**Kick-off: tethered sewer inspection crawler**

Municipal sewer utilities need to film their larger pipes without sending people in. They buy by tender, so we bid against a written list of needs. We want a wheeled crawler, driven from the surface through a tether, with a lit, steerable zoom camera whose height the operator can change. We plan 100 a year.

**Pipes and access**
- Pipes of 500 to 2,000 mm. From 500 to 700 mm the camera must reach the pipe's centre line; full height in 30 s at most.
- The camera must look ahead, and square at the wall at every clock position.
- Entry is by manholes with a 600 mm opening. Length at most 700 mm, mass at most 30 kg.
- 70 mm of clearance over debris.

**Driving**
- 15 m/min on the level, against 120 N of tether drag.
- If link or supply fails, it must stop and not run away downhill.

**Handling**
- Recovery pull at the rear: 1,470 N.
- Lifting points for 12 mm rope, each able to bear the whole crawler (250 N) alone.

**What it connects to**
- The utilities keep their reels: 120 m of tether with 1.5 mm² supply cores, RS-485 and video, ending in a keyed six-pin plug for an M20 x 1.5 bulkhead socket.
- At the crawler: 48 V DC, 250 W continuous.

**Environment and service**
- IP68, at 5 m of water, in grit and sewage.
- Utility workshops must be able to change wheels and camera with hand tools, without cutting or soldering leads.

**Cost**
Tenders close near €20,000 for the crawler without reel. Aim for a works cost below €9,000. Processes and suppliers are open.

## Design

## What the pipe fixes

I take tyres of 230 x 70 on a 250 mm track. In a 500 mm pipe they ride on their shoulders, 148 mm from the centre: 250 − √(250² − 148²) − 5 = 44 mm above the invert. The camera must therefore stand 206 mm above the wheels' contact plane. In a 700 mm pipe it is 322 mm. I aim for 167 to 365 mm.

Driving loads, at 25.4 kg and an assumed tyre friction of 0.6:
- Tether: 120 N / 2 x 0.115 m = 6.9 N m a side.
- Skid turning on a 264 mm wheelbase: 0.6 x 249 N x 0.132 / 0.25 = 79 N, or 9.1 N m a side.
- Together 16 N m a side.

## Choices that set the layout

| Question | Taken | Weighed | Why it loses |
|---|---|---|---|
| Raising the camera | Scissor, 300 mm arms, 8° to 53° | Parallel swing arms of 300 mm | They draw the camera back 117 mm, over the front wheels |
| | | Single-stage mast | 198 mm of stroke won't stand under an axis that folds to 167 mm |
| Driving the scissor | Screw and 60 mm link on the inner arms | Screw on the sliding ends | With the same motor and screw, its 117 mm of travel takes 44 s |
| Driving the wheels | One motor a side, gears to the front axle | Four motors | The front pair fills the space the camera folds into, and adds two gearmotors and drivers to the cost |
| Hull | Milled aluminium | The same shape in stainless | About 1.25 dm³ of metal: 3.4 kg becomes 10 kg, and the crawler passes 30 kg |

The scissor's rear pivots stay above each other, so the camera rises straight. At the front the hull is only two gear cases with an open bay between them. The camera housing, 62 mm wide, sinks 22 mm into this 76 mm bay. The 170 mm lamp ring drops between the front tyres with at least 4 mm a side.

## Two motors, four wheels

The gearmotors lie side by side, which keeps the hull 72 mm high and 79 mm off the floor. Each turns its rear axle through a 15:30 bevel pair. Seven module 2 gears of 22 teeth span the wheelbase exactly (6 x 44 = 264 mm), and five idlers make both wheels turn the same way. If one wheel loses its grip, the other can take the side's full torque.

At 20 N m an idler puts 2 x 20 / 0.022 = 1,820 N on its pin. The pin is therefore held at both ends, in hull and gear cover. Each bevel pinion has a double-row bearing of its own, so the gearhead carries only torque.

## Lifting with a short screw

Folded, 1 mm of nut travel raises the top 8.9 mm. About 5.9 kg, with half the arms, then needs 58 N x 8.9 = 516 N at the nut. The whole lift takes 49 mm of travel. The Tr12x3 screw runs dry in a polymer nut, because grease would hold grit; at about 30% efficiency it locks itself and needs no brake. Two hardened 8 mm rods take the link's side force. Sensors end the travel, with solid stops 0.5 mm further on.

## What each axis needs and has

| Axis | Needs | Has |
|---|---|---|
| Wheels, a side | 16 N m | 0.114 N m x 270 x 0.65 = 20 N m; 30 peak |
| Lift nut | 516 N, about 700 with friction (estimate) | 1,000 N; 1,500 peak |
| Camera roll | 1.7 kg at an assumed 20 mm: 0.33 N m, plus seal drag | 1.0 N m |
| Camera tilt | under 0.33 N m, plus seal drag | 0.5 N m |

If one wheel bears all 250 N, its outer bearing sees 250 x 79.5 / 27 = 740 N, about a third of a 6903's static rating; the gears' push comes on top of that.

## A head that turns without end

A hollow spindle in two 6805 bearings carries the fork, and a twelve-way slip ring behind it lets roll run endlessly. The camera swings 135° each way on two hollow trunnions. One 16 mm gearmotor type with a slip clutch serves both axes. Six lamps in the ring, 16 W together, light the pipe; lamps round the lens follow the view.

## Keeping water out

Hull and camera unit are each filled to 0.8 bar. Five metres of water is 0.5 bar, so a leak blows outward. Relief valves open at 1.5 bar. Pressure sensors report a loss, and each axle has two lip seals back to back.

## Pieces and how they are made

At 100 a year, dies and moulds don't pay back. Metal and plastic pieces come from stock, and the milled ones have inside corners that a cutter can reach.

| Pieces | Material | Process |
|---|---|---|
| Hull, deck, tail plate, covers, motor plate, housing, nose, roll plate, lift block, carriage, end block, link, ring bracket, fork, camera face, window retainer | aluminium 6061-T6 | milled |
| Hubs, rims, lamp ring, camera shell | aluminium 6061-T6 | turned, then milled or drilled |
| Channel over the lift | aluminium 6063-T6 | sawn from 100 x 50 x 5 profile, milled |
| Motor tray | aluminium 5052-H32 | laser cut, bent once |
| Arms, hooks | stainless steel 304 | laser cut, arms from 5 mm, hooks from 6 mm |
| Rails | stainless steel 304 | milled from flat bar |
| Seal carriers, trunnions, sleeves, slider feet, bearing spacer, coupling | stainless steel 304 | turned |
| Axles, spindle, pivot shafts, cross rod, guide rods | stainless steel 420 | turned or cut to length, hardened, ground |
| Wheel gears | steel 16MnCr5 | hobbed, case-hardened |
| Head gears | brass C360 | hobbed |
| Saddle, spacers | acetal | milled, turned |
| Six circuit boards | FR4 | assembled |

Bought: tyres, gearmotors, stock bevel gears, lead screw and nut, bearings, seals, slip ring, zoom module, windows, sensors, sockets, valves and the towing eye.

## Leads

The tether's socket sits in the tail plate. One 4 mm lead climbs the left arms in clips, with a slack loop at each place that moves. Its M12 connectors are the 60 V grade, as common six-pin ones are rated 30 V. The lamp ring's supply passes through spring contacts that meet as its bracket is pushed home.

## Building and servicing it

1. Main board into the hull; motors and drive board, tested on the bench, lowered onto two dowels.
2. Axles, idlers, gear covers and seal carriers; each axle's end float is shimmed to 0.1 to 0.2 mm.
3. Tail, deck, rails and scissor.
4. Camera, fork, nose and housing as one unit, then the lift drive from behind.
5. Channel, lamp ring, hooks and wheels; fill with dry air and test under water.

A wheel comes off with one M6 screw. To change the zoom camera, the lamp ring is first taken off by its four M4 screws; then the camera's leads are unplugged under the lower cheek's cover, and it comes out through the front of its shell.

## Check against the brief

The model doesn't yet have the wheel brakes called for below, nor their room and supply.

- **Centre line, 500 to 700 mm:** met; it reaches the centre up to about 775 mm. In larger pipes the camera looks from below centre.
- **Full height in 30 s:** met, 19 s.
- **View:** met ahead, and square at the wall up to about 775 mm, by 90° of tilt and endless roll. In a 2,000 mm pipe the camera is 627 mm below centre and meets the side walls up to 39° off square; the buyer must say whether the lift has to reach higher. Past about 120° the lamp ring covers the middle of the picture.
- **Lighting up to 2,000 mm:** to be tested.
- **Manhole, 600 mm:** to be tested. On end it fits, as 321 x 254 mm has a diagonal of 409 mm, but hung by its hooks it slants, so the crew must tip it through. A second rope, at the towing eye, does this instead of their hands, and is to be tried before release; the hooks' rope then sets it down.
- **Length:** met, 614 mm with the camera turned sideways. The wheel brakes' room must come out of the 86 mm that are left.
- **Mass:** met on the estimate of 25.4 kg, against 30 kg. The wheel brakes will take the crawler past 250 N, so the lifting points must then be worked out again.
- **Clearance:** met against 70 mm: 79 mm under the hull, and 76 mm under the towing eye, whose ring lies flat.
- **Speed:** met, 18 m/min against 15.
- **Tether drag, 120 N:** the motors suffice; grip is 249 x 0.6 = 149 N, less on slime, and the drag needs a friction of 120 / 249 = 0.48. To be tested; if slime gives less, the tyres must be changed for ones with more grip.
- **Stopping:** missed on a slope, met on the level, where a relay shorts the motor windings. On a slope that keeps it from running away, but it can creep, as there is no holding brake. Before release each wheel motor must get a brake that closes when link or supply fails. Only 2 mm are free ahead of the motors, so their room must grow by the brake's length, and lift and camera move forward as far. The brake's torque and length, and the new places of bay, lift and camera, have still to be worked out.
- **Recovery pull:** met. The pull is some 7% above the usual lifting rating of an M8 eye, so the eye is an M10, rated 2,260 N. Its thread bears 1,470 / 58 = 25 MPa, and the 13 mm of it in the hull about 1,470 / (π x 10 x 13 / 2) = 7 MPa in shear. A 4 mm washer lets its 45 mm ring turn past the tail plate. The washer is faced until the ring ends up lying flat, as upright it would leave only 89 − 22.5 = 66.5 mm of clearance.
- **Lifting points:** met. Hung from one hook alone, the crawler tips sideways, and the rope then bends the plate outward. Even if all 250 N pulled that way, 90 mm from the nearest screw, the plate would bear 250 x 90 / (34 x 6² / 6) = 110 MPa there. Its steel breaks above 500 MPa, so 6 mm has lifting gear's fourfold margin; 5 mm would have only threefold. On the gear covers' upper screws alone, one M4 screw would take 590 N across at 250 N straight up. The hooks reach down to the lower screws as well, which leaves it about 180 N. Pulled outward, the plate levers on its edge 80 mm beyond that screw, which then holds 250 x (90 + 80) / 80 = 530 N; it breaks at some 4,900 N.
- **Supply:** met for the continuous 250 W, about 5 A at 48 V. Peaks reach 7.2 A for moments; the utilities must say whether their reels give this, or the drives' peak limit comes down. Both cores drop 5.2 x 3.2 Ω = 17 V, so a reel that doesn't regulate at the crawler puts up to 65 V on it when idle, past the lift lead's 60 V and the 52 V above which the drive board's brake resistor switches on; this too must be asked. The wheel brakes' current must come off the drives' limit, as 5.2 A x 48 V is already 250 W.
- **Existing reels:** to be tested on a full tether. Plug and signals fit. At 5.2 A the return core drops 5.2 x 1.6 Ω = 8.3 V, past the 7 V that RS-485 allows, and not every reel has an isolated data port. The main board therefore isolates the tether's RS-485 and video pairs from every board in the crawler, the camera board included: RS-485 by an isolated transceiver with a small converter of its own, video by a transformer. The 8.3 V then stand across these two, which bear hundreds of volts, and no longer across the receivers.
- **IP68 at 5 m:** to be tested, above all on the lamp ring, which holds no air pressure.
- **Grit and sewage:** not shown. The open lift's bushes and 420 steel rods must be run in gritty sewage before release.
- **Service:** met for wheels and zoom camera. The camera's shell is harder to change, as its trunnions are set with thread-locker and the tilt gear with retaining compound. The deck opens only after the rails and lift come off.
- **Cost:** not costed; the prices of pieces, bought parts and assembly must be added up against the €9,000 before we bid. Two wheel motors, stock bevel gears, one head gearmotor type and the absence of tooling serve it.

The roll's home sensor works at 0.5 mm from a brass gear; try the chosen make on the first gear.

design.py (build123d, millimetres) builds the pieces and their assembly, and ends with product, the parts list, where each made piece names the folder of its shop programs. Its other words: bodies: what moves as one, the first standing still; joins: how the copies of a body hold; joints: a tree, each at 0 in the pose drawn; loops: pins that close a linkage; couples: gears, screws, belts and cables; rolls: how it runs on the floor; cables: drawn only; order: each copy with the way it comes from, and how far; show: about six seconds of the product at work; along: threaded on before the wire is fixed; yearly: how many are made in a year; spec: the ratings, loads, sizes and flows of such a product; drives: what moves each axis; tools: tool points with their payload; tolerances: datums, sizes and fits that matter, by piece. Part 1 of 5:

FILE: design.py
"""Tethered sewer inspection crawler: four driven wheels, a scissor lift, a lamp ring and a roll-and-tilt camera.

x is the robot's left, y runs backward, z is up. Hull pieces are drawn about the middle of the axle line, pieces of the
top about the camera's axis, and pieces of the fork and the camera about the point where roll and tilt axes cross."""
import math
from functools import cache
from typing import NamedTuple

from build123d import *


X, Y, Z = Vector(1, 0, 0), Vector(0, 1, 0), Vector(0, 0, 1)
SIDES = (1, -1)  # left, right

# ---- Screws and seals
PITCH = {2: 0.4, 2.5: 0.45, 3: 0.5, 4: 0.7, 5: 0.8, 6: 1.0, 8: 1.25}
CLEARANCE = {2: 2.4, 2.5: 2.9, 3: 3.4, 4: 4.5, 5: 5.5, 6: 6.6}
CAP_HEAD = {2: (3.8, 1.5), 2.5: (4.5, 2), 3: (5.5, 2.5), 4: (7, 3), 5: (8.5, 4), 6: (10, 5)}  # ISO 4762: head, key
BUTTON_HEAD = {2.5: (4.7, 1.4, 1.5), 3: (5.7, 1.65, 2), 4: (7.6, 2.2, 2.5), 5: (9.5, 2.75, 3)}  # ISO 7380: head, height, key
FLANGED_HEAD = {5: (11.8, 1, 8.8)}  # ISO 7380-2: flange, its thickness, dome
SUNK_HEAD = 2.24  # ISO 10642: head over thread
LEAD_IN, ROD_PLAY, CLIP_PLAY = 0.4, 0.03, 0.05
BEARING_GRIP, BUSH_GRIP, DOWEL_GRIP, ROD_GRIP, SEAL_GRIP = 0.01, 0.04, 0.02, 0.03, 0.2  # interference on the diameter
DRILL_POINT = 140
FAT_CORD, BIG_CORD, SMALL_CORD = 2.5, 1.5, 1.0
GROOVE = {FAT_CORD: (3.6, 1.8), BIG_CORD: (2.0, 1.15), SMALL_CORD: (1.35, 0.75)}  # width, depth

# ---- Wheels
TYRE_D, TYRE_W, TRACK, WHEELBASE = 230, 70, 250, 264
AXLE_Y, AXLE_Z, WHEEL_X = WHEELBASE / 2, TYRE_D / 2, TRACK / 2
TREAD_BLOCKS, TREAD_RINGS, TREAD_GAP, TREAD_DEPTH = 48, (-22, -7.5, 7.5, 22), 2, 2.5
SIDEWALL_SEAM = (86, 1.6, 0.6)  # radius, width, height
RIM_SEAT, RIM_D, RIM_BACK, RIM_FACE = 101.6, 116, -7, 35  # four-inch rim; along the axle from the tyre's middle
RIM_RIBS, RIB_W, RIM_POCKET = 10, 3.5, (19, 47.5, 4.2)  # pocket: inner radius, outer radius, corner
BEAD_D, BEAD_W = 72, 10  # the tyre's inner rib, clamped between hub and rim
HUB_D, HUB_FLANGE_D, HUB_START, HUB_SKIRT = 48, 86, 77, (38, 94)
HUB_END, WHEEL_PILOT = WHEEL_X + RIM_BACK, (40, 2)
WHEEL_BOLTS, WHEEL_BOLT_R, WHEEL_WASHER = 5, 30.5, (6.5, 10.8, 2.2)

# ---- Hull
HULL_X, HULL_H = 62, 72
TAIL_Y = 252
BAY_X, BAY_Y, CORNER_R = 38, -34, 8.5  # the open bay that takes the camera housing when the lift folds
ROOM_X, ROOM_Y, FLOOR_Z = 40, (-23, 178), -32  # motor room
LEDGE_Y, LEDGE_Z, TROUGH_Y = 84, -26, 106  # the ledge that the motor plate stands on, and the bevel wheels' troughs in it
STERN_Y, RIB_NOTCH = (181, 230), (12, 22)  # the main board's room behind a rib; half width and floor of the leads' way into it
DECK_X, DECK_Y, DECK_T, DECK_BOSS = 51, (-44, 246), 4, (22, 4)
CASE_X, CASE_R, COVER_T = 49, 25, 4  # floor and scallops of the gear cases
COVER_SEAL_R, COVER_SCREW_R, COVER_BEVEL = 27.3, 31.5, 1.5
TAIL_PLATE, TAIL_Z, TAIL_WINDOW = (98, 40, 8), 10.5, (64, 22)  # high enough for the towing eye, on its washer, to turn past it
VALVE_X, EYE_Z, EYE_WASHER = 26, -26, (10.5, 20, 4)
DECK_SOCKET_AT, RESISTOR_Y = (24, 214), 152

# ---- Wheel drives
AXLE_D, AXLE_END, COLLAR = 17, HUB_END - WHEEL_PILOT[1], (20, 67, 69)
HUB_SEAT, SEAL_CONE = 15, 20  # the seals pass clear over the hub's keyseat, and climb onto their track by a cone (DIN 3760)
KEY_W, KEYWAY_DEPTH, KEYWAY_OVER, KEYWAY_R = 5, 3, 2.3, 0.5  # DIN 6885; the hardened gear's keyway has round corners
GEAR_M, GEAR_TEETH, GEAR_X, GEAR_W, GEAR_PLAY = 2, 22, 50.5, 10, 0.16
GEAR_STEP = GEAR_M * GEAR_TEETH
GEAR_YS = [-AXLE_Y + k * GEAR_STEP for k in range(7)]
IDLER_YS = GEAR_YS[1:-1]
IDLER_PIN, IDLER_PIN_X, IDLER_BUSH, IDLER_PLAY = (8, 22), 42.5, (8, 12, 12), 0.06  # the play is that of the bush as pressed in on a sizing mandrel
IDLER_SEAT, IDLER_POSITION = 8.06, 0.03  # the cover's seats for the pins' ends, and the zone in which each pin's bore lies in hull and cover
B6903, B3804, AXLE_SEAL = (17, 30, 7), (20, 32, 10), (17, 28, 7)
INNER_BEARING_X, SHIM_D, GEAR_HUB = CASE_X - B6903[2], 21, 28
CARRIER_D, CARRIER_T, CARRIER_SPIGOT, CARRIER_NOSE, CARRIER_SEAL_R = 72, 10, 40, (36, 93), 23.5
SEAL_X = 78
CARRIER_SHIM, AXLE_FLOAT = (22, 30, 0.5), 0.15  # DIN 988, chosen from 0.2 to 0.8 thick to leave each axle 0.1 to 0.2 of end float
CLIP_ROOM = 0.3  # between the clip and the five pieces that it keeps on a rear axle
BEVEL_M, BEVEL_TEETH, BEVEL_W, BEVEL_X = 2, (15, 30), 10, 12  # the wheel's hub reaches in to BEVEL_X
MOTOR_X, MOTOR_Y, MOTOR_SQUARE, MOTOR_PILOT, MOTOR_SHAFT = 20, 88, 31, (26, 1.5), (10, 22, 1)  # shaft: diameter, length, flat
MOTOR_BODY, MOTOR_FLANGE = ((38, 52), (36, 48), (30, 9)), 10  # gearhead, motor, encoder: diameter, length
MOTOR_PLATE, PLATE_FOOT, PLATE_DOWEL = (79.8, 19, 12), (23, 128, 6), (4, 10)  # width, top, thickness; foot: half width, rear end, thickness
SADDLE_Y, SADDLE_T, SHELF_Z = 22, 8, 22  # the drive board lies on the saddle and the motor plate, over the motors
KEYS = {"gear": (58.75, 16), "bevel": (26.5, 25), "hub": (104.8, 20)}  # middle along the axle, length; at 20 N m they bear 107, 59 and 89 MPa

# ---- Scissor lift
ARM_L, ARM_T, ARM_R, LIFT_ANGLE, LIFT_RANGE = 300, 5, 10, 39, (8, 53)
INNER_X, OUTER_X, WALL_X, WALL_T = 33, 39, 45, 5
PIVOT_Y, LOW_Z, PIVOT_UP = 157, 162, 37  # the rear pivots; the upper one stands PIVOT_UP over the camera's axis
SLIDER_Y = PIVOT_Y - ARM_L * math.cos(math.radians(LIFT_ANGLE))
HIGH_Z = LOW_Z + ARM_L * math.sin(math.radians(LIFT_ANGLE))
CAMERA_Z = HIGH_Z - PIVOT_UP
SLOT_Y, SLOT_H = (-146.5, 5), 10.2
PIN_D, PIN_PLAY, PIN_SCREW, SLEEVE_BORE, SLEEVE_L = 8, 0.05, 5, 5.2, 7.1  # a sleeve, clamped to one arm by a screw, is the pin of the other
PIVOT_BUSH, BUSH_FLANGE, SPACER = (8, 10, 7), (15, 1), (8.2, 14, 6)
ARM_BELLY = [(0, -10), (100, -12), (165, -20), (228, -25), (300, -10)]
ARM_WINDOWS = [[(50, 3), (92, 3), (88, -5), (52, -5)], [(100, 3), (137, 3), (133, -8), (102, -5.5)],
               [(165, 2), (200, 2), (197, -14), (166, -12)], [(207, 2), (239, 2), (238, -13), (226, -17.5), (205, -14.5)],
               [(264, 2), (287, 2), (286, -4), (266, -8)]]
ROD_AT, ROD_D, ROD_COLLAR = (-52, -10), 10, (13, 8.5, 13)  # along and across the inner arm, from its upper pivot
LEAD_D, CLIP_WALL, CLIP_W, CLIP_OFFSET, CLIP_POST = 4, 1, 7, 7, (3.2, 8, 15)  # the lift lead and its clips
INNER_CLIP, OUTER_CLIP, END_CLIP_X = (252, 5), 40, 15
LINK_L, LINK_W, LINK_EYE, LINK_PIN = 60, 16, 6.5, (6, 32)
LINK_OUTLINE = [(0, LINK_EYE), (58, 10), (76, 8), (84, -7), (81, -24), (8, -21), (0, -LINK_EYE)]
LINK_BUSHES = (6, 8, LINK_W), (10, 12, LINK_W)
RAIL_Y, RAIL_TOP, RAIL_FOOT = (-160, 172), 59, (61.5, 3, -130)  # foot: outer edge, thickness, front end
HOOK_T = 6
HOOK_OUTLINE = [(-147, 65, 7), (-146, 88, 22), (-122, 105, 14), (-88, 105, 8), (-76, 96, 6), (-77, 88, 2), (-97, 89, 2),
                (-97, 99, 6), (-110, 99, 6), (-110, 79, 4), (9, 37, 5), (9, -38, 6), (-53, -38, 6), (-53, 24, 8), (-113, 58, 14)]  # notch and throat take a 12 mm rope
HOOK_WINDOWS = [[(-140, 73, 1.5), (-137, 85, 12), (-120, 98, 1.5), (-120, 76, 1.5)], [(-40, -23, 6), (-40, 17, 6), (-4, 17, 6), (-4, -23, 6)]]
HOOK_YS = (-GEAR_STEP, 0)

# ---- Channel and lift drive (heights from the camera's axis)
CHANNEL_Y, CHANNEL_Z = (-156, 174), (24, 74)
ROOF_Z = CHANNEL_Z[1] - WALL_T
CHANNEL_TAIL = [(168, 24, 4), (175, 36, 12), (167, 46, 0), (168, 50, 3), (155, 74, 0)]
CHANNEL_WINDOW = [(36, 31, 2.1), (96, 31, 0), (96, 41, 0), (36, 58, 2.1)]
CHANNEL_EYES, CHANNEL_EYE_D = (1, 96), 13  # the round rear ends of slot and window
CHANNEL_NOTCH = (34, 14, 4)  # place, length, depth
SCREW_Z, SCREW_D, SCREW_LEAD, LINK_PIN_Z = 52, 12, 3, 38.5
GUIDE_X, GUIDE_D, GUIDE_Y, GUIDE_BUSH = 22, 8, (-18, 121), (8, 10, 12)  # a bush in each end of the carriage's bores
DRIVER_R = 4  # carriage and end block leave so much round the axes of the lift block's upper screws
CARRIAGE_X, CARRIAGE_Y, CARRIAGE_Z = 29, (-44, -9), (38, 66)  # y from the link's pin
NUT_D, NUT_FLANGE, NUT_SCREW_AT = 18, (33, 24, 5), (12.3, 7.8)
END_Y, END_BUSH, END_NOTCH = (106.6, 126.6), (8, 10, 12), (9.5, 43)  # its face stops the carriage 0.5 past the raised end
STOP_BOSS = (30, 0.4)  # diameter and face of the boss that stops its nut 0.5 past the folded end
SENSOR_AT, SENSOR_GAP = (-22, 42), 1.2  # set by its thread; the stops come before its face
LIFT_MOTOR, LIFT_MOTOR_PCD, LIFT_MOTOR_SHAFT, COUPLING, TANG = (22, 70), 17, (6, 13, 0.5), (14, -40, -20.5), (3.5, 8)
COUPLING_PILOT, COUPLING_BEVEL = 2.5, 1.5  # it reaches over the screw's journal, which centres the motor; its bevel clears the heads of the motor's screws
B708, SCREW_SEAL, THRUST_Y, THRUST_WASHER = (8, 22, 7), (12, 22, 7), -20, (8, 15, 1)  # the washer takes the screw's pull onto the end bush's flange

# ---- Camera housing and roll axis
BOX_X, BOX_Y, BOX_Z, BOX_WALL, BOX_R = 31, (CHANNEL_Y[0], -42), (-38, ROOF_Z), 5, 13
LID_T, BLOCK_END, BLOCK_Z = 6, -6, 8
TOP_SOCKET_AT, TOP_GLAND_AT, TOP_VALVE_AT = (18, 21), (-19, 26), (19, -4)
NOSE_D, NOSE_Y, NOSE_BOSS = 58, -186, (44, 3)
B6805, ROLL_SEAL, ROLL_BEARING_YS = (25, 37, 7), (32, 45, 7), (-176, -160)
SPINDLE_FLANGE, SPINDLE_PILOT, SPINDLE_PCD, SPINDLE_END = (50, 6), (14, 3), 41, (20, -146, -136)
SMALL_M, SMALL_W, PINION_TEETH, ROLL_TEETH, TILT_TEETH = 0.5, 4, 20, 76, 40
SMALL_PLAY, ROLL_PLAY = 0.015, 0.06  # off each tooth: the tilt train's three meshes leave the camera half a degree
ROLL_MOTOR_Z = -SMALL_M * (PINION_TEETH + ROLL_TEETH) / 2
HEAD_MOTOR, HEAD_MOTOR_PCD, HEAD_MOTOR_SHAFT = (16, 52), 13, (3, 8.7, 0.5)
ROLL_ROOM, ROLL_PLATE_T, ROLL_PLATE_SCREWS = 22, 3, [(18, 18), (-18, 18), (17, -19), (-17, -19)]
ROLL_PLATE_Y = BOX_Y[0] + ROLL_ROOM
INDEX_AT, INDEX_HOLE, INDEX_GAP = (13, -7.5), (4.5, 2), 0.5  # a sensor finds this hole in the roll gear when the head is upright
SLIP_RING_PCD, ROTOR_D, ROTOR_GRIP = 18, 5, 5
ROTOR_SEAT, ROTOR_VENT = 12, 3  # the rotor sleeve's seat, and the slot in the sleeve by which fork and camera share the housing's air
TRAY_T, TRAY_Z, TRAY_END, TRAY_POST = 2, 14, -118, 6

# ---- Lamp ring
RING_Y, RING_D, RING_BORE, RING_T = -219, 170, 102, 7  # face and body are each RING_T thick
RING_LAMPS, RING_LAMP_R, RING_WINDOW = 6, 66.5, (18, 15, 2)  # glass, opening, glass thickness
RING_WINDOW_SUNK, RING_RIM_R = 3, 4
RING_ROOM, RING_SEALS, RING_SCREWS = (58, 76, 3), (56, 77.6), ((81, 12, 90), (53, 6, 0))  # screws: radius, count, first angle
BRACKET_R, HUMP_R, HUMP_Y, BRACKET_X, BRACKET_Z = 80, 87, (-168, -125), (31, 40), 51
BRACKET_SCREW_AT, BRACKET_SEAL = ((8, 68.5), (22, 63)), (27.5, 55.5, 74.5)  # two rows of M5: 1200 N on the ring's lower rim doesn't open the joint
WIRE_SLEEVE = (2.6, 4.1, 36)  # lines the way of the ring's lead
BRACKET_SCREW_SUNK = 0.5  # their heads lie clear of the lamp board's copper
RING_WIRE, CONTACT_AT, CONTACT_D, CONTACT_L, CONTACT_FLANGE = (12, 61), (11.5, 60), 7.5, 10, (8.5, 1)  # the ring's contacts meet as it is pushed home

# ---- Fork and camera
TILT_Y, TILT_POSE, TILT_SWING = RING_Y - 50, 40, 135
FORK_AF, FORK_FLAT, FORK_Y, FORK_GAP, FORK_BACK = 88, 30, (-38, 76), 51, 45
FORK_BEVEL, CHEEK_BEVEL, CHEEK_LIP, CHEEK_NOTCH = ((29, FORK_BACK), (44, 57)), ((20, -38), (34, -19)), 31, (14, -27)
CHEEK_SPLIT, CHEEK_FRONT, CHEEK_FLOOR, CHEEK_ROOF, CHEEK_ROOM = 38, -21, 33.5, 42, (12.5, -13, 71.2)
B6802, B695, JOURNAL_PLAY = (15, 24, 5), (5, 13, 4), 0.02  # an idler's bearing takes 150 N when the clutch slips, a third of its static rating
TRUNNION_THREAD, TRUNNION_PILOT, TRUNNION_NECK = (10, 0.75, 4), (10.5, 1.8), (9, 1.4)  # each ends in its length
TRUNNION_COLLAR, TRUNNION_STUB, TRUNNION_BORE = (18, 1), (12, 10), 6.2  # the bore passes a four-way JST SH plug
COLLAR_GAP, WAVE_WASHER = 0.7, (0.25, 1.2, 3)  # thickness, free height, waves: it preloads the tilt bearings with 19 N, or 12 to 27 N if the stack is 0.2 out
TILT_IDLER_YS = [k * SMALL_M * TILT_TEETH for k in (1, 2)]
TILT_MOTOR_Y, TILT_MOTOR_Z = TILT_IDLER_YS[1] + SMALL_M * (TILT_TEETH + PINION_TEETH) / 2, 30.5
FORK_WIRE_Y, FORK_WIRE_D = 66, 10  # the way from the spindle to the lower cheek passes a seven-way JST SH plug
TILT_GEAR_Z, STOP_R = CHEEK_FLOOR + COLLAR_GAP + TRUNNION_COLLAR[1], 15.5
BALL_R, BALL_H, FACE_Y, BEZEL = 44, 50, (-24, -17), (45, 3, 2.5)  # bezel: width, height, bevel
LENS, BIG_LAMP, SMALL_LAMP = 35, 11, 5.5  # the windows' openings
BIG_LAMP_AT, SMALL_LAMP_AT = (28, 9), (16, 17.5)
GLASS_T, GLASS_RIM, GLASS_PLAY = 4, 2.5, 0.1  # each glass goes in from behind, and the air presses its wider rim on a ledge
WINDOW_LIP, WINDOW_SEAL = 1, (1.5, 1.6)  # behind the lip, the room of an O-ring round the glass: more in diameter, length
O_RING_LEAD_IN = (0.6, 20)  # length and angle of the cone at that room's mouth (ISO 3601-2)
RETAINER_T, RETAINER_PLAY, RETAINER_SCREW_X = 2, 0.2, 30.5
LENS_TUBE, BIG_TUBE, SMALL_TUBE = (33, 28.6), (11, 8.5), (6.1, 4.3)  # the retainer's tube behind each glass: outside, bore
LAMP_ROOM, LAMP_ROOM_R = [(34.2, 13), (17, 21)], 6  # a quarter's corners
LAMP_ROOM_Y, MODULE_ROOM, MODULE_SCREW_X, FACE_SCREW_AT = -12, (18, 17.5, 33), 22, (28, 21.5)
LENS_BARREL, LENS_Y, BIG_PIPE, SMALL_PIPE = 28, -22, 8, 4
LAMP_LEAD_Z = -16  # the head lamps' lead and its solder eyes, between the zoom module and the wall of its room
LIGHT_PIPE_Y = FACE_Y[1] + RETAINER_T  # the light pipes begin just over the LEDs

BOARD_T = 1.6
DRIVE_BOARD, MAIN_BOARD, CAMERA_BOARD = (76, 96), (72, 46), (46, 68)
DRIVE_BOARD_Y, MAIN_BOARD_Y, CAMERA_BOARD_Y = 52, sum(STERN_Y) / 2, -84
FORK_BOARD, FORK_BOARD_Y, FORK_BOARD_HOLE_X, BOARD_WASHER = (22, 34), 29, 8, (2.2, 5, 1)  # in the lower cheek
DRIVE_PLUG, PLUG_PEGS = (-4.5, 39.1), (3, (2.15, 6.85), 4.32)  # Micro-Fit 43650-0400: pin 1; its pegs' size and places
MAIN_BOARD_HOLES, CAMERA_BOARD_HOLES, DRIVE_BOARD_HOLE_X, PILLAR = (31, 18), (18.5, 29), 32, (2.5, 8, 5)  # pillar: thread, length, stud


# ================================================================ Drawing aids

def corners(a, b):
    return [(i * a, j * b) for i in (1, -1) for j in (1, -1)]


def round_about(radius, count, first=0.0, step=None):
    turns = [math.radians(first + k * (step or 360 / count)) for k in range(count)]
    return [(radius * math.cos(t), radius * math.sin(t)) for t in turns]


def facing(at, out, toward=None):
    """The place at a point, with its z along out."""
    return Plane(at, x_dir=toward, z_dir=out).location


def flank(x, side=1):
    """A plane along the robot that looks outward; its x runs backward."""
    return Plane((side * x, 0, 0), x_dir=Y, z_dir=side * X)


def front(y):
    """A plane that looks forward; its x and y are the robot's x and z."""
    return Plane((0, y, 0), x_dir=X, z_dir=-Y)


def level(z):
    return Plane.XY.offset(z)


def panel(x0, x1, y0, y1, radius=0.0):
    with BuildSketch() as sketch, Locations(((x0 + x1) / 2, (y0 + y1) / 2)):
        RectangleRounded(x1 - x0, y1 - y0, radius) if radius else Rectangle(x1 - x0, y1 - y0)
    return sketch.sketch


def slot(x0, x1, width, turn=0):
    with BuildSketch() as sketch, Locations(Rot(0, 0, turn) * Pos((x0 + x1) / 2, 0)):
        SlotOverall(x1 - x0, width)
    return sketch.sketch


def disc(d, bore=0.0):
    with BuildSketch() as sketch:
        Circle(d / 2)
        if bore:
            Circle(bore / 2, mode=Mode.SUBTRACT)
    return sketch.sketch


def figure(points, radius=0.0):
    """A polygon; a third number at a corner is its radius."""
    if sum(a[0] * b[1] - a[1] * b[0] for a, b in zip(points, [*points[1:], points[0]])) < 0:
        points = points[::-1]
    with BuildSketch() as sketch:
        Polygon(*[p[:2] for p in points], align=None)
        for p in points:
            if r := p[2] if len(p) > 2 else radius:
                fillet(sketch.vertices().sort_by_distance((*p[:2], 0))[0], r)
    return sketch.sketch


def section(*points):
    """Half of a round piece, from corners (diameter, z); a third number is that corner's chamfer."""
    outline = []
    for before, p, after in zip([points[-1], *points], points, [*points[1:], points[0]]):
        here = Vector(p[0] / 2, p[1])
        if len(p) > 2:
            outline += [here + (Vector(q[0] / 2, q[1]) - here).normalized() * p[2] for q in (before, after)]
        else:
            outline.append(here)
    return Plane.XZ * figure([(v.X, v.Y) for v in outline])


def seal_groove(path, cord):
    """The groove for an O-ring that lies along the edge of path."""
    edge, half = path.face().outer_wire(), GROOVE[cord][0] / 2
    return Face(edge.offset_2d(half), [edge.offset_2d(-half)])


def cut_groove(plane, path, cord):
    extrude(plane * seal_groove(path, cord), amount=GROOVE[cord][1], dir=-plane.z_dir, mode=Mode.SUBTRACT)


def spur_flank(module, teeth, play):
    """Root, start, middle and tip of an involute flank of 20 degrees, as radius and angle from the tooth's middle."""
    pitch = module * teeth / 2
    base, root, tip = pitch * math.cos(math.radians(20)), pitch - 1.25 * module, pitch + module
    involute = lambda r: math.tan(a := math.acos(base / r)) - a
    angle = lambda r: (math.pi * module / 2 - play) / (2 * pitch) + involute(pitch) - involute(max(r, base))
    start = max(base, root)
    return [(r, angle(r)) for r in (root, start, (start + tip) / 2, tip)]


@cache
def spur(module, teeth, play):
    """The outline of a spur gear, with a tooth on x."""
    root, start, middle, tip = spur_flank(module, teeth, play)
    with BuildSketch() as sketch:
        with BuildLine():
            for k in range(teeth):
                at = lambda p, way, k=k: Vector(p[0], 0).rotate(Axis.Z, 360 * k / teeth + way * math.degrees(p[1]))
                for way in SIDES:
                    ThreePointArc(at(start, way), at(middle, way), at(tip, way))
                    if start[0] > root[0]:
                        Line(at(root, way), at(start, way))
                RadiusArc(at(tip, 1), at(tip, -1), tip[0])
                RadiusArc(at(root, -1, k + 1), at(root, 1), root[0])
        make_face()
    return sketch.sketch


class Holes(NamedTuple):
    """Like holes: their mouths, the way out of them, and their sizes."""
    at: list
    out: Vector
    kind: str  # drilled, flat (-bottomed), fitted (reamed or bored), smooth (flat, with a fine wall for a seal), tapped, or only a chamfer
    d: float
    depth: float
    through: bool = False
    mouth: float = 0  # diameter of the countersink or lead-in
    seat: tuple = ()  # counterbore: diameter, depth
    pitch: float = 0
    taper: float = 45  # of the mouth, from the axis

    @property
    def mouth_depth(self):
        return (self.mouth - self.d) / 2 / math.tan(math.radians(self.taper))

    @property
    def core(self):
        return min(self.d, round((self.d - self.pitch) * 20) / 20)

    @property
    def drilled_to(self):
        return self.depth + (0 if self.through else 1.5 * self.pitch + 0.1 if self.kind == "tapped" else 0.6 * (self.kind == "fitted" and self.d < 8))


def tapped(at, out, m, length, through=False, pitch=0.0):
    """length: what the screw enters by, or the wall that the thread runs through."""
    pitch = pitch or PITCH[m]
    return Holes(at, out, "tapped", m, length + (0 if through else 1.5 * pitch + 0.05), through, pitch=pitch)


def passing(at, out, m, wall, seat=0.0, sunk=False):
    return Holes(at, out, "drilled", CLEARANCE[m], wall, True, SUNK_HEAD * m * sunk, (CAP_HEAD[m][0] + 0.5 + 0.5 * (m >= 4), seat) if seat else ())


def fitted(at, out, d, depth, through=False):
    return Holes(at, out, "fitted", d, depth, through, d + 2 * LEAD_IN)


def o_ring_bore(at, out, d, depth):
    """A bore that squeezes an O-ring, which enters it by a cone."""
    length, angle = O_RING_LEAD_IN
    return Holes(at, out, "smooth", d, depth, mouth=d + 2 * length * math.tan(math.radians(angle)), taper=angle)


def lead_in(at, out, d):
    """The chamfer at the far end of a through bore."""
    return Holes(at, out, "chamfer", d, 2 * LEAD_IN, True, d + 2 * LEAD_IN)


def drill(tables):
    """Takes these holes out of the piece that is being built."""
    for h in tables:
        wall = [(h.seat[0], 0), (h.seat[0], -h.seat[1]), (h.d, -h.seat[1])] if h.seat else [(h.mouth, 0), (h.d, -h.mouth_depth)] if h.mouth else [(h.d, 0)]
        wall.append((h.d, -h.depth))
        if h.kind == "tapped" and not h.through:
            wall.append((h.core, -h.depth))
        if h.drilled_to > h.depth:
            wall.append((h.core, -h.drilled_to))
        pointed = not h.through and (h.kind in ("drilled", "tapped") or h.drilled_to > h.depth)
        tip = h.drilled_to + pointed * h.core / 2 / math.tan(math.radians(DRILL_POINT / 2))
        tool = Solid.revolve(section((0, 0), *wall, (0, -tip)).face(), 360, Axis.Z)
        add([facing(p, h.out) * tool for p in h.at], mode=Mode.SUBTRACT)


def on_side(x, points, side=1):
    return [(side * x, y, z) for y, z in points]


def on_end(y, points):
    return [(x, y, z) for x, z in points]


def on_top(z, points):
    return [(x, y, z) for x, y in points]


ORIGIN = [(0, 0)]


# ================================================================ Hull

TOP_Z, DECK_Z, OUTSIDE_X = HULL_H / 2, HULL_H / 2 - DECK_T, HULL_X + COVER_T
COVER_SCREWS = [(y, s * COVER_SCREW_R) for y in IDLER_YS for s in SIDES]
HOOK_SCREWS = [p for p in COVER_SCREWS if p[0] in HOOK_YS]  # these hold a hook as well
CARRIER_SCREWS = round_about(COVER_SCREW_R, 5, -90, 45)
END_SCREWS = [(end * (AXLE_Y + u), v) for end in (-1, 1) for u, v in CARRIER_SCREWS]
AXLES = [(-AXLE_Y, 0), (AXLE_Y, 0)]
RAIL_SCREWS = [(56.2, y) for y in (-110, -22, 66, 165)]
DECK_SCREWS = [(s * 46.8, y) for s in SIDES for y in (-22, 22, 66, 110, 150, 194, 238)] + [(s * 17, y) for s in SIDES for y in (-29.7, 238)]
PLATE_SCREWS, PLATE_DOWELS = [(s * x, 115.5) for s in SIDES for x in (6.5, 18)], [(s * 14, 123) for s in SIDES]
TAIL_SCREWS = [(x, TAIL_Z + z) for x, z in corners(43, 12)]
DRIVE_BOARD_SCREWS = [(s * DRIVE_BOARD_HOLE_X, y) for y in (SADDLE_Y, MOTOR_Y + MOTOR_PLATE[2] / 2) for s in SIDES]
MAIN_BOARD_SCREWS = [(x, MAIN_BOARD_Y + y) for x, y in corners(*MAIN_BOARD_HOLES)]

GREASE_X, GREASE_WAY, NIPPLE_THREAD = 53, -Y.rotate(Axis.X, -33), (6, 5.5)  # a nipple in the nose of each gear case
HULL_HOLES = [
    *[h for s in SIDES for h in (
        fitted(on_side(CASE_X, AXLES, s), s * X, B6903[1], B6903[2]),
        Holes(on_side(INNER_BEARING_X, AXLES[:1], s), s * X, "flat", 26, 1),
        Holes(on_side(INNER_BEARING_X, AXLES[1:], s), s * X, "flat", 26, INNER_BEARING_X - ROOM_X, True),
        fitted(on_side(CASE_X, [(y, 0) for y in IDLER_YS], s), s * X, IDLER_PIN[0], CASE_X - IDLER_PIN_X),
        tapped(on_side(HULL_X, COVER_SCREWS + END_SCREWS, s), s * X, 4, 7),
        tapped(on_top(TOP_Z, [(s * x, y) for x, y in RAIL_SCREWS]), Z, 4, 7))],
    tapped(on_top(DECK_Z, DECK_SCREWS), Z, 3, 6),
    tapped(on_top(LEDGE_Z, PLATE_SCREWS), Z, 4, 6), fitted(on_top(LEDGE_Z, PLATE_DOWELS), Z, PLATE_DOWEL[0] - DOWEL_GRIP, PLATE_DOWEL[1] / 2),
    tapped([(0, RESISTOR_Y, LEDGE_Z)], Z, 3, 5), tapped(on_top(LEDGE_Z, MAIN_BOARD_SCREWS), Z, PILLAR[0], PILLAR[2]),
    tapped(on_end(TAIL_Y, TAIL_SCREWS), Y, 4, 8),
    tapped(on_end(TAIL_Y, [(0, EYE_Z)]), Y, 10, 17 - EYE_WASHER[2], pitch=1.5),
    tapped([Vector(s * GREASE_X, -AXLE_Y) + GREASE_WAY * TOP_Z for s in SIDES], GREASE_WAY, NIPPLE_THREAD[0], TOP_Z - CASE_R + 0.5, True)]


def deck_seal_path():
    return panel(-ROOM_X - 2.2, ROOM_X + 2.2, ROOM_Y[0] - 2.2, STERN_Y[1] + 2.2, CORNER_R + 2.2)


def cover_seal_path():
    return slot(-AXLE_Y - COVER_SEAL_R, AXLE_Y + COVER_SEAL_R, 2 * COVER_SEAL_R)


def tail_seal_path():
    return slot(-TAIL_WINDOW[0] / 2 - 4, TAIL_WINDOW[0] / 2 + 4, TAIL_WINDOW[1] + 8)


def bay():
    return panel(-BAY_X, BAY_X, -WHEELBASE, BAY_Y, CORNER_R)


@cache
def make_hull():
    with BuildSketch() as gear_case:
        with Locations([(y, 0) for y in GEAR_YS]):
            Circle(CASE_R)
        fillet(gear_case.vertices().filter_by(lambda v: abs(v.Y) > 1), 4)
    with BuildPart() as hull:
        with BuildSketch(Plane.YZ), Locations((-AXLE_Y, 0)):
            Circle(HULL_H / 2)
            Rectangle(AXLE_Y + TAIL_Y, HULL_H, align=(Align.MIN, Align.CENTER))
        extrude(amount=HULL_X, both=True)
        extrude(bay(), amount=HULL_H, both=True, mode=Mode.SUBTRACT)
        extrude(level(DECK_Z) * panel(-DECK_X, DECK_X, *DECK_Y, 5.5), amount=DECK_T, mode=Mode.SUBTRACT)
        for z, y0, y1 in ((LEDGE_Z, *ROOM_Y), (LEDGE_Z, *STERN_Y), (FLOOR_Z, ROOM_Y[0], LEDGE_Y)):
            extrude(level(z) * panel(-ROOM_X, ROOM_X, y0, y1, CORNER_R), amount=HULL_H, mode=Mode.SUBTRACT)
        extrude(level(RIB_NOTCH[1]) * panel(-RIB_NOTCH[0], RIB_NOTCH[0], ROOM_Y[1], STERN_Y[0]), amount=HULL_H, mode=Mode.SUBTRACT)
        for s in SIDES:
            extrude(level(FLOOR_Z) * Pos(s * (ROOM_X - CORNER_R), 0) * slot(TROUGH_Y, ROOM_Y[1], 2 * CORNER_R, 90), amount=LEDGE_Z - FLOOR_Z, mode=Mode.SUBTRACT)
            extrude(flank(CASE_X, s) * gear_case.sketch, amount=HULL_X - CASE_X, mode=Mode.SUBTRACT)
        extrude(front(TAIL_Y) * Pos(0, TAIL_Z) * slot(-TAIL_WINDOW[0] / 2, TAIL_WINDOW[0] / 2, TAIL_WINDOW[1]), amount=TAIL_Y - STERN_Y[1] + 2, mode=Mode.SUBTRACT)
        cut_groove(level(DECK_Z), deck_seal_path(), BIG_CORD)
        drill(HULL_HOLES)
    return hull.part


GLAND_THREAD, LEAD_SOCKET_THREAD = (12, 1.5), (16, 1.5)
DECK_HOLES = [passing(on_top(DECK_T, DECK_SCREWS), Z, 3, DECK_T, sunk=True),
              tapped(on_top(DECK_T, [DECK_SOCKET_AT]), Z, LEAD_SOCKET_THREAD[0], DECK_T + DECK_BOSS[1], True, LEAD_SOCKET_THREAD[1])]


@cache
def make_deck():
    with BuildPart() as deck:
        with BuildSketch() as outline:
            add(panel(-DECK_X + 0.1, DECK_X - 0.1, DECK_Y[0] + 0.1, DECK_Y[1] - 0.1, 5.5))
            add(bay(), mode=Mode.SUBTRACT)
        extrude(amount=DECK_T)
        with BuildSketch(), Locations(DECK_SOCKET_AT):
            Circle(DECK_BOSS[0] / 2)
        extrude(amount=-DECK_BOSS[1])
        drill(DECK_HOLES)
    return deck.part


GEAR_COVER_HOLES = [passing(on_top(COVER_T, COVER_SCREWS + END_SCREWS), Z, 4, COVER_T),
                    fitted(on_top(0, AXLES), -Z, CARRIER_SPIGOT, COVER_T, True),
                    fitted(on_top(0, [(y, 0) for y in IDLER_YS]), -Z, IDLER_SEAT, IDLER_PIN_X + IDLER_PIN[1] - HULL_X + 0.2)]


@cache
def make_gear_cover():
    with BuildPart() as cover:
        extrude(slot(-AXLE_Y - HULL_H / 2, AXLE_Y + HULL_H / 2, HULL_H), amount=COVER_T)
        chamfer(cover.edges().group_by(Axis.Z)[0], COVER_BEVEL)
        cut_groove(Plane((0, 0, 0), X, -Z), cover_seal_path(), BIG_CORD)
        drill(GEAR_COVER_HOLES)
    return cover.part


SOCKET_THREAD, VALVE_THREAD = (20, 1.5), (8, 1)  # tether socket M20 x 1.5, tyre valve 8V1 on an M8 x 1 stem
TAIL_PLATE_HOLES = [passing(on_top(TAIL_PLATE[2], corners(43, 12)), Z, 4, TAIL_PLATE[2]),
                    tapped(on_top(TAIL_PLATE[2], ORIGIN), Z, SOCKET_THREAD[0], TAIL_PLATE[2], True, SOCKET_THREAD[1]),
                    tapped(on_top(TAIL_PLATE[2], [(s * VALVE_X, 0) for s in SIDES]), Z, VALVE_THREAD[0], TAIL_PLATE[2], True, VALVE_THREAD[1])]


@cache
def make_tail_plate():
    with BuildPart() as plate:
        with BuildSketch():
            RectangleRounded(*TAIL_PLATE[:2], 7)
        extrude(amount=TAIL_PLATE[2])
        cut_groove(Plane((0, 0, 0), X, -Z), tail_seal_path(), BIG_CORD)
        drill(TAIL_PLATE_HOLES)
    return plate.part


# ================================================================ Wheel drives

MOTORS, PLATE_BACK, FOOT_Z = [(s * MOTOR_X, 0) for s in SIDES], MOTOR_Y + MOTOR_PLATE[2], LEDGE_Z + PLATE_FOOT[2]
MOTOR_SCREWS = [(x + u, v) for x, _ in MOTORS for u, v in corners(MOTOR_SQUARE / 2, MOTOR_SQUARE / 2)]
MOTOR_PLATE_HOLES = [passing(on_end(PLATE_BACK, MOTOR_SCREWS), Y, 3, MOTOR_PLATE[2]),
                     passing(on_top(FOOT_Z, PLATE_SCREWS), Z, 4, PLATE_FOOT[2]),
                     fitted(on_end(PLATE_BACK, MOTORS), Y, B3804[1] - BEARING_GRIP, B3804[2]),
                     Holes(on_end(PLATE_BACK - B3804[2], MOTORS), Y, "fitted", MOTOR_PILOT[0], MOTOR_PLATE[2] - B3804[2], True), lead_in(on_end(MOTOR_Y, MOTORS), -Y, MOTOR_PILOT[0]),
                     fitted(on_top(LEDGE_Z, PLATE_DOWELS), -Z, PLATE_DOWEL[0] + DOWEL_GRIP, PLATE_FOOT[2], True),
                     tapped(on_top(SHELF_Z, DRIVE_BOARD_SCREWS[2:]), Z, 2.5, 3.4)]


@cache
def make_motor_plate():
    """Each pinion runs in a bearing of its own here, so that the gearhead bears only torque."""
    half, (foot, end, _) = MOTOR_PLATE[0] / 2, PLATE_FOOT
    plan = [(half, MOTOR_Y, 0), (half, PLATE_BACK, 0), (foot, PLATE_BACK, CORNER_R), (foot, end, 3)]
    with BuildPart() as plate:
        extrude(level(LEDGE_Z) * figure(plan + [(-x, y, r) for x, y, r in plan[::-1]]), amount=PLATE_FOOT[2])
        extrude(level(FOOT_Z) * panel(-half, half, MOTOR_Y, PLATE_BACK), amount=MOTOR_PLATE[1] - FOOT_Z)
        with BuildSketch(level(SHELF_Z)), Locations(DRIVE_BOARD_SCREWS[2:]):
            Circle(3)
        extrude(amount=MOTOR_PLATE[1] - SHELF_Z)
        drill(MOTOR_PLATE_HOLES)
    return plate.part


SADDLE_HOLES = [tapped(on_top(SHELF_Z, DRIVE_BOARD_SCREWS[:2]), Z, 2.5, 10, True)]


@cache
def make_saddle():
    with BuildPart() as saddle:
        with BuildSketch(front(SADDLE_Y)):
            add(panel(0.3 - ROOM_X, ROOM_X - 0.3, -SHELF_Z, SHELF_Z, 3))
            with Locations(MOTORS):
                Circle(MOTOR_BODY[1][0] / 2 + 0.1, mode=Mode.SUBTRACT)
        extrude(amount=SADDLE_T / 2, both=True)
        drill(SADDLE_HOLES)
    return saddle.part


E_CLIPS = {6: (12, 0.7, 11.4), 12: (23, 1.3, 21.8)}  # DIN 6799 by groove: outside, thickness, length
AXLE_HOLES = [tapped(on_top(AXLE_END, ORIGIN), Z, 6, 7)]
TRACK_END = round(HUB_SKIRT[1] - (AXLE_D - HUB_SEAT) / 2 / math.tan(math.radians(SEAL_CONE)), 1)


def keyseat_floor(key):
    return (HUB_SEAT if key == "hub" else AXLE_D) / 2 - KEYWAY_DEPTH


def axle(inner_end, keys):
    d, band, start, end = AXLE_D, *COLLAR
    with BuildPart() as shaft:
        revolve(section((0, inner_end[0][1]), *inner_end, (d, start), (band, start, 0.2), (band, end, 0.2), (d, end), (d, TRACK_END), (HUB_SEAT, HUB_SKIRT[1]),
                        (HUB_SEAT, AXLE_END, 0.8), (0, AXLE_END)), Axis.Z)
        for key in keys:
            middle, length = KEYS[key]
            extrude(Plane((keyseat_floor(key), 0, middle), Z, X) * slot(-length / 2, length / 2, KEY_W), amount=KEY_W, mode=Mode.SUBTRACT)
        drill(AXLE_HOLES)
    return shaft.part


@cache
def make_front_axle():
    return axle([(AXLE_D, INNER_BEARING_X, 0.6)], ["gear", "hub"])


AXLE_GROOVE = BEVEL_X - CLIP_ROOM - E_CLIPS[12][1] - CLIP_PLAY, BEVEL_X - CLIP_ROOM


@cache
def make_rear_axle():
    start, end = AXLE_GROOVE
    return axle([(AXLE_D, end - 3.5, 0.6), (AXLE_D, start), (12, start), (12, end), (AXLE_D, end)], KEYS)


def cut_keyway(bore, z0, z1, corner=0.0):
    extrude(level(z0) * panel(0, bore / 2 + KEYWAY_OVER, -KEY_W / 2, KEY_W / 2, corner), amount=z1 - z0, mode=Mode.SUBTRACT)


AXLE_GEAR_L = COLLAR[1] - GEAR_X


@cache
def make_axle_gear():
    with BuildPart() as gear:
        extrude(spur(GEAR_M, GEAR_TEETH, GEAR_PLAY), amount=GEAR_W)
        extrude(disc(GEAR_HUB), amount=AXLE_GEAR_L)
        fillet(gear.edges().filter_by(lambda e: e.is_closed and abs(e.center().Z - GEAR_W) < 0.01), 1)
        drill([Holes(on_top(AXLE_GEAR_L, ORIGIN), Z, "fitted", AXLE_D, AXLE_GEAR_L, True, AXLE_D + LEAD_IN)])
        cut_keyway(AXLE_D, 0, AXLE_GEAR_L, KEYWAY_R)
    return gear.part


@cache
def make_idler_gear():
    with BuildPart() as gear:
        extrude(spur(GEAR_M, GEAR_TEETH, GEAR_PLAY), amount=GEAR_W)
        drill([fitted(on_top(GEAR_W, ORIGIN), Z, IDLER_BUSH[1], GEAR_W, True)])
    return gear.part


CARRIER_SEAT_X = COLLAR[2] + B6903[2] + AXLE_FLOAT + CARRIER_SHIM[2]
CARRIER_HOLES = [Holes(on_top(CARRIER_T, CARRIER_SCREWS), Z, "drilled", CLEARANCE[4], CARRIER_T, True, seat=(7.4, CARRIER_T - 6))]


@cache
def make_seal_carrier():
    seat, seals, nose = CARRIER_SEAT_X - OUTSIDE_X, SEAL_X - OUTSIDE_X, CARRIER_NOSE[1] - OUTSIDE_X
    with BuildPart() as carrier:
        revolve(section((B6903[1], -3.5, LEAD_IN), (CARRIER_SPIGOT - 0.05, -3.5, 0.5), (CARRIER_SPIGOT - 0.05, 0), (CARRIER_D, 0, 0.3), (CARRIER_D, CARRIER_T, 0.6),
                        (CARRIER_NOSE[0], CARRIER_T), (CARRIER_NOSE[0], nose, 0.8), (AXLE_SEAL[1], nose, 0.6), (AXLE_SEAL[1], seals),
                        (25, seals), (25, seat), (B6903[1], seat)), Axis.Z)
        cut_groove(Plane((0, 0, 0), X, -Z), disc(2 * CARRIER_SEAL_R), BIG_CORD)
        drill(CARRIER_HOLES)
    return carrier.part

# ================================================================ Wheels

WHEEL_SCREWS = round_about(WHEEL_BOLT_R, WHEEL_BOLTS, 180 / RIM_RIBS)
HUB_FLANGE_X = HUB_END - BEAD_W - 4
HUB_HOLES = [passing(on_top(HUB_FLANGE_X, WHEEL_SCREWS), -Z, 5, HUB_END - HUB_FLANGE_X, sunk=True)]
WHEEL_SEAT = 2  # where the central screw's washer bears
RIM_HOLES = [tapped(on_top(RIM_BACK, WHEEL_SCREWS), -Z, 5, -RIM_BACK, True)]


@cache
def make_hub():
    bead = HUB_END - BEAD_W
    with BuildPart() as hub:
        revolve(section((HUB_SKIRT[0], HUB_START, 0.6), (HUB_D, HUB_START, 0.6), (HUB_D, HUB_FLANGE_X), (HUB_FLANGE_D, HUB_FLANGE_X, 1), (HUB_FLANGE_D, bead, 0.5),
                        (BEAD_D, bead), (BEAD_D, HUB_END, 1), (WHEEL_PILOT[0], HUB_END, LEAD_IN), (WHEEL_PILOT[0], AXLE_END), (HUB_SEAT + 0.03, AXLE_END, LEAD_IN),
                        (HUB_SEAT + 0.03, HUB_SKIRT[1], LEAD_IN), (HUB_SKIRT[0], HUB_SKIRT[1])), Axis.Z)
        cut_keyway(HUB_SEAT, HUB_SKIRT[1], AXLE_END)
        drill(HUB_HOLES)
    return hub.part


def rim_pocket():
    inner, outer, corner = RIM_POCKET
    with BuildSketch() as pocket:
        add(disc(2 * outer, 2 * inner))
        Rectangle(RIM_D, RIM_D, align=Align.MIN, mode=Mode.INTERSECT)
        for turn, keep in ((0, Keep.TOP), (360 / RIM_RIBS, Keep.BOTTOM)):
            rib = Plane((0, 0, 0), x_dir=X.rotate(Axis.Z, turn), z_dir=Y.rotate(Axis.Z, turn))
            split(bisect_by=rib.offset(RIB_W / 2 if keep == Keep.TOP else -RIB_W / 2), keep=keep)
        fillet(pocket.vertices(), corner)
    return pocket.sketch


@cache
def make_rim():
    seat, pilot, back = RIM_SEAT / 2, WHEEL_PILOT[0] / 2 - 0.03, RIM_BACK - WHEEL_PILOT[1]
    with BuildPart() as rim:
        with BuildSketch(Plane.XZ):
            with BuildLine():
                wall = Polyline((16, 7), (10, 7), (10, WHEEL_SEAT), (CLEARANCE[6] / 2, WHEEL_SEAT), (CLEARANCE[6] / 2, back), (pilot - LEAD_IN, back), (pilot, back + LEAD_IN),
                                (pilot, RIM_BACK), (seat - 1, RIM_BACK), (seat, RIM_BACK + 1), (seat, RIM_FACE - 6), (RIM_D / 2, RIM_FACE - 6), (RIM_D / 2, RIM_FACE - 4),
                                (seat, RIM_FACE), (RIM_POCKET[1] + 0.5, RIM_FACE))
                RadiusArc(wall @ 1, wall @ 0, -36)  # the ribs sweep down to the boss
            make_face()
        revolve(axis=Axis.Z)
        with BuildSketch(), PolarLocations(0, RIM_RIBS):
            add(rim_pocket())
        extrude(amount=RIM_FACE, mode=Mode.SUBTRACT)
        drill(RIM_HOLES)
    return rim.part


def tyre_crown(inset):
    """The tyre's outline from sidewall to sidewall, inset from its surface, and closed through the bore."""
    r, w = TYRE_D / 2 - inset, TYRE_W / 2 - inset
    with BuildSketch(Plane.XZ) as crown:
        with BuildLine():
            ThreePointArc((r - 5, -w + 12), (r, 0), (r - 5, w - 12))
            for s in SIDES:
                ThreePointArc((r - 5, s * (w - 12)), (r - 14, s * (w - 3.5)), (r - 28, s * w))
                ThreePointArc((r - 28, s * w), (70, s * (w - 1.5)), (RIM_D / 2 + 0.3, s * (w - 5)))
            Line((RIM_D / 2 + 0.3, w - 5), (RIM_D / 2 + 0.3, 5 - w))
        make_face()
    return crown.sketch


@cache
def make_tyre():
    skin = tyre_crown(-1) - tyre_crown(TREAD_DEPTH)
    band = lambda z0, z1, r=0: skin & Plane.XZ * panel(r, TYRE_D, z0, z1)
    lip, inner, seat, bead = RIM_FACE - 6, 5 - TYRE_W / 2, RIM_SEAT - 2.4, BEAD_D - 1.8  # it is stretched onto its seats
    with BuildPart() as tyre:
        revolve(tyre_crown(0), Axis.Z)
        revolve(section((RIM_D + 0.6, lip), (seat, lip), (seat, RIM_BACK + 0.3), (bead, RIM_BACK + 0.3), (bead, RIM_BACK - BEAD_W - 0.3),
                        (RIM_SEAT - 8, RIM_BACK - BEAD_W - 0.3), (RIM_SEAT, inner + 2), (RIM_D + 0.6, inner)), Axis.Z)
        radius, wide, high = SIDEWALL_SEAM
        revolve(Plane.XZ * panel(radius - wide / 2, radius + wide / 2, -TYRE_W / 2 - high, TYRE_W / 2 + high), Axis.Z)
        for z in TREAD_RINGS:
            revolve(band(z - TREAD_GAP / 2, z + TREAD_GAP / 2), Axis.Z, mode=Mode.SUBTRACT)
        across = extrude(band(-TYRE_W, TYRE_W, TYRE_D / 2 - 15), amount=TREAD_GAP / 2, both=True, mode=Mode.PRIVATE)
        nicks = [extrude(band(*sorted((s * 26, s * TYRE_W)), TYRE_D / 2 - 15), amount=TREAD_GAP / 2, both=True, mode=Mode.PRIVATE) for s in SIDES]
        with PolarLocations(0, TREAD_BLOCKS):
            add([across, *[nick.rotate(Axis.Z, 180 / TREAD_BLOCKS) for nick in nicks]], clean=False, mode=Mode.SUBTRACT)
    return tyre.part


# ================================================================ Scissor lift

PIVOT_Z = LOW_Z - AXLE_Z


def slider_slot(z):
    return panel(*SLOT_Y, z - SLOT_H / 2, z + SLOT_H / 2, 2.1)


def rail(side):
    with BuildPart() as angle:
        extrude(flank(WALL_X) * figure([(RAIL_Y[0], TOP_Z, 7), (RAIL_Y[1], TOP_Z, 0), (RAIL_Y[1], RAIL_TOP, 11), (RAIL_Y[0], RAIL_TOP, 7)]), amount=WALL_T)
        extrude(level(TOP_Z) * panel(WALL_X, RAIL_FOOT[0], RAIL_FOOT[2], RAIL_Y[1]), amount=RAIL_FOOT[1])
        extrude(flank(WALL_X) * slider_slot(PIVOT_Z), amount=WALL_T, mode=Mode.SUBTRACT)
        if side < 0:
            mirror(about=Plane.YZ, mode=Mode.REPLACE)
        drill([passing(on_top(TOP_Z + RAIL_FOOT[1], [(side * x, y) for x, y in RAIL_SCREWS]), Z, 4, RAIL_FOOT[1], sunk=True),
               fitted(on_side(WALL_X + WALL_T, [(PIVOT_Y, PIVOT_Z)], side), side * X, PIN_D, WALL_T, True)])
    return angle.part


@cache
def make_left_rail():
    return rail(1)


@cache
def make_right_rail():
    return rail(-1)


@cache
def make_hook():
    with BuildPart() as hook:
        with BuildSketch():
            add(figure(HOOK_OUTLINE))
            add([figure(outline) for outline in HOOK_WINDOWS], mode=Mode.SUBTRACT)
            with Locations(HOOK_SCREWS):
                Circle(CLEARANCE[4] / 2, mode=Mode.SUBTRACT)
        extrude(amount=HOOK_T)
    return hook.part


def arm_bore(along, d, across=0):
    return Holes([(along, across, ARM_T)], Z, "fitted", d, ARM_T, True, d + 2 * LEAD_IN)


def arm_thread(m, *points):
    return tapped(on_top(ARM_T, points), Z, m, ARM_T, True)


INNER_ARM_HOLES = [arm_thread(PIN_SCREW, (0, 0)), arm_thread(3, INNER_CLIP),
                   arm_bore(ARM_L / 2, PIVOT_BUSH[1]), arm_bore(ARM_L, PIVOT_BUSH[1]), arm_bore(ARM_L + ROD_AT[0], PIN_D, ROD_AT[1])]
OUTER_ARM_HOLES = [arm_bore(0, PIVOT_BUSH[1]), arm_thread(PIN_SCREW, (ARM_L / 2, 0), (ARM_L, 0)), arm_thread(3, (OUTER_CLIP, 0))]


@cache
def make_inner_arm():
    with BuildPart() as arm:
        with BuildSketch():
            add(figure([(0, ARM_R), *[(*p, 40 * (0 < p[0] < ARM_L)) for p in ARM_BELLY], (ARM_L, ARM_R)]))
            with Locations((0, 0), (ARM_L, 0)):
                Circle(ARM_R)
            for outline in ARM_WINDOWS:
                add(figure(outline, 2), mode=Mode.SUBTRACT)
        extrude(amount=ARM_T)
        drill(INNER_ARM_HOLES)
    return arm.part


@cache
def make_outer_arm():
    with BuildPart() as arm:
        extrude(slot(-ARM_R, ARM_L + ARM_R, 2 * ARM_R), amount=ARM_T)
        drill(OUTER_ARM_HOLES)
    return arm.part


def collar(bore, outside, length):
    with BuildPart() as ring:
        revolve(section((bore, 0, 0.2), (outside, 0, 0.2), (outside, length, 0.2), (bore, length, 0.2)), Axis.Z)
    return ring.part


@cache
def make_pivot_sleeve():
    return collar(SLEEVE_BORE, PIN_D - PIN_PLAY, SLEEVE_L)


@cache
def make_slider_foot():
    return collar(SLEEVE_BORE, *SPACER[1:])


CLIP_X = OUTER_X - PIVOT_BUSH[2] - 0.1


@cache
def make_pivot_shaft():
    d, inner = PIN_D - ROD_PLAY, CLIP_X - E_CLIPS[6][1] - CLIP_PLAY
    half = [(d, inner), (6, inner), (6, CLIP_X), (d, CLIP_X), (d, WALL_X + WALL_T, 0.6), (0, WALL_X + WALL_T)]
    with BuildPart() as shaft:
        revolve(section(*[(p[0], -p[1], *p[2:]) for p in half[::-1]], *half), Axis.Z)
    return shaft.part


@cache
def make_spacer():
    return collar(*SPACER[:2], SPACER[2] - 0.2)


@cache
def make_cross_rod():
    d, tight, end, (band, z0, z1) = ROD_D - PIN_PLAY, PIN_D + ROD_GRIP, INNER_X + ARM_T, ROD_COLLAR
    with BuildPart() as rod:
        revolve(section((0, -end), (tight, -end, 0.5), (tight, -INNER_X), (d, -INNER_X, 0.3), (d, z0), (band, z0, 0.3), (band, z1, 1), (d, z1),
                        (d, INNER_X, 0.3), (tight, INNER_X), (tight, end, 0.5), (0, end)), Axis.Z)
    return rod.part


LINK_HOLES = [fitted([(u, 0, LINK_W)], Z, bush[1], LINK_W, True) for u, bush in zip((0, LINK_L), LINK_BUSHES)]


@cache
def make_push_link():
    with BuildPart() as link:
        with BuildSketch() as outline:
            add(figure([(*p, 4 * (p[0] > 0)) for p in LINK_OUTLINE]))
            Circle(LINK_EYE)
            fillet(outline.vertices().sort_by_distance((0, -LINK_EYE, 0))[0], 8.5)
        extrude(amount=LINK_W)
        drill(LINK_HOLES)
    return link.part


# ================================================================ Channel and lift drive

HUMP_SCREWS = [(s * 26, y) for s in SIDES for y in (-141, -131)]
ROOF_SCREWS = [(s * 26, -60) for s in SIDES]
END_BLOCK_SCREWS = [(x, sum(END_Y) / 2 + y) for x, y in corners(11, 5.5)]
CHANNEL_HOLES = [passing(on_top(CHANNEL_Z[1], HUMP_SCREWS), Z, 4, WALL_T),
                 passing(on_top(CHANNEL_Z[1], ROOF_SCREWS + END_BLOCK_SCREWS), Z, 4, WALL_T, sunk=True),
                 fitted(on_side(WALL_X + WALL_T, [(PIVOT_Y, PIVOT_UP)]), X, PIN_D, 2 * (WALL_X + WALL_T), True)]


@cache
def make_channel():
    at, length, depth = CHANNEL_NOTCH
    with BuildPart() as channel:
        with BuildSketch(Plane.YZ):
            add(figure([(CHANNEL_Y[0], CHANNEL_Z[1], 0), (CHANNEL_Y[0], CHANNEL_Z[0], 6), *CHANNEL_TAIL]))
            add([slider_slot(PIVOT_UP), figure(CHANNEL_WINDOW)], mode=Mode.SUBTRACT)
            with Locations([(y, PIVOT_UP) for y in CHANNEL_EYES]):
                Circle(CHANNEL_EYE_D / 2, mode=Mode.SUBTRACT)
        extrude(amount=WALL_X + WALL_T, both=True)
        extrude(level(ROOF_Z) * panel(-WALL_X, WALL_X, -ARM_L, ARM_L), amount=-ARM_L, mode=Mode.SUBTRACT)
        with BuildSketch(level(CHANNEL_Z[1])), Locations([(s * (WALL_X + WALL_T + 1), at) for s in SIDES]):
            RectangleRounded(8, length, 3.2)
        extrude(amount=-depth, mode=Mode.SUBTRACT)
        drill(CHANNEL_HOLES)
    return channel.part


LID_SCREWS = [(s * (BOX_X - 4), z) for s in SIDES for z in (BOX_Z[0] + 4, BOX_Z[1] - 4)]
GUIDES = [(s * GUIDE_X, SCREW_Z) for s in SIDES]
SCREW_AXIS = [(0, SCREW_Z)]
NUT_SCREWS = [(x, SCREW_Z + z) for x, z in corners(*NUT_SCREW_AT)]
CARRIAGE_L, EAR_X = CARRIAGE_Y[1] - CARRIAGE_Y[0], LINK_PIN[1] / 2
CARRIAGE_HOLES = [fitted(on_end(CARRIAGE_Y[0], SCREW_AXIS), -Y, NUT_D, CARRIAGE_L, True),
                  fitted(on_end(CARRIAGE_Y[0], GUIDES), -Y, GUIDE_BUSH[1], CARRIAGE_L, True), lead_in(on_end(CARRIAGE_Y[1], GUIDES), Y, GUIDE_BUSH[1]),
                  tapped(on_end(CARRIAGE_Y[0], NUT_SCREWS), -Y, 3, 7),
                  fitted(on_side(EAR_X, [(0, LINK_PIN_Z)]), X, LINK_PIN[0] - DOWEL_GRIP, LINK_PIN[1], True)]


def notched_block(low, high):
    """The outline of carriage and end block. A straight driver passes their upper corners to the lift block's screws."""
    x, z = LID_SCREWS[1]
    with BuildSketch() as outline:
        add(panel(-CARRIAGE_X, CARRIAGE_X, low, high, 3))
        for s in SIDES:
            add(panel(*sorted((s * (x - DRIVER_R), s * WALL_X)), z - DRIVER_R, CHANNEL_Z[1], 5.2), mode=Mode.SUBTRACT)
    return outline.sketch
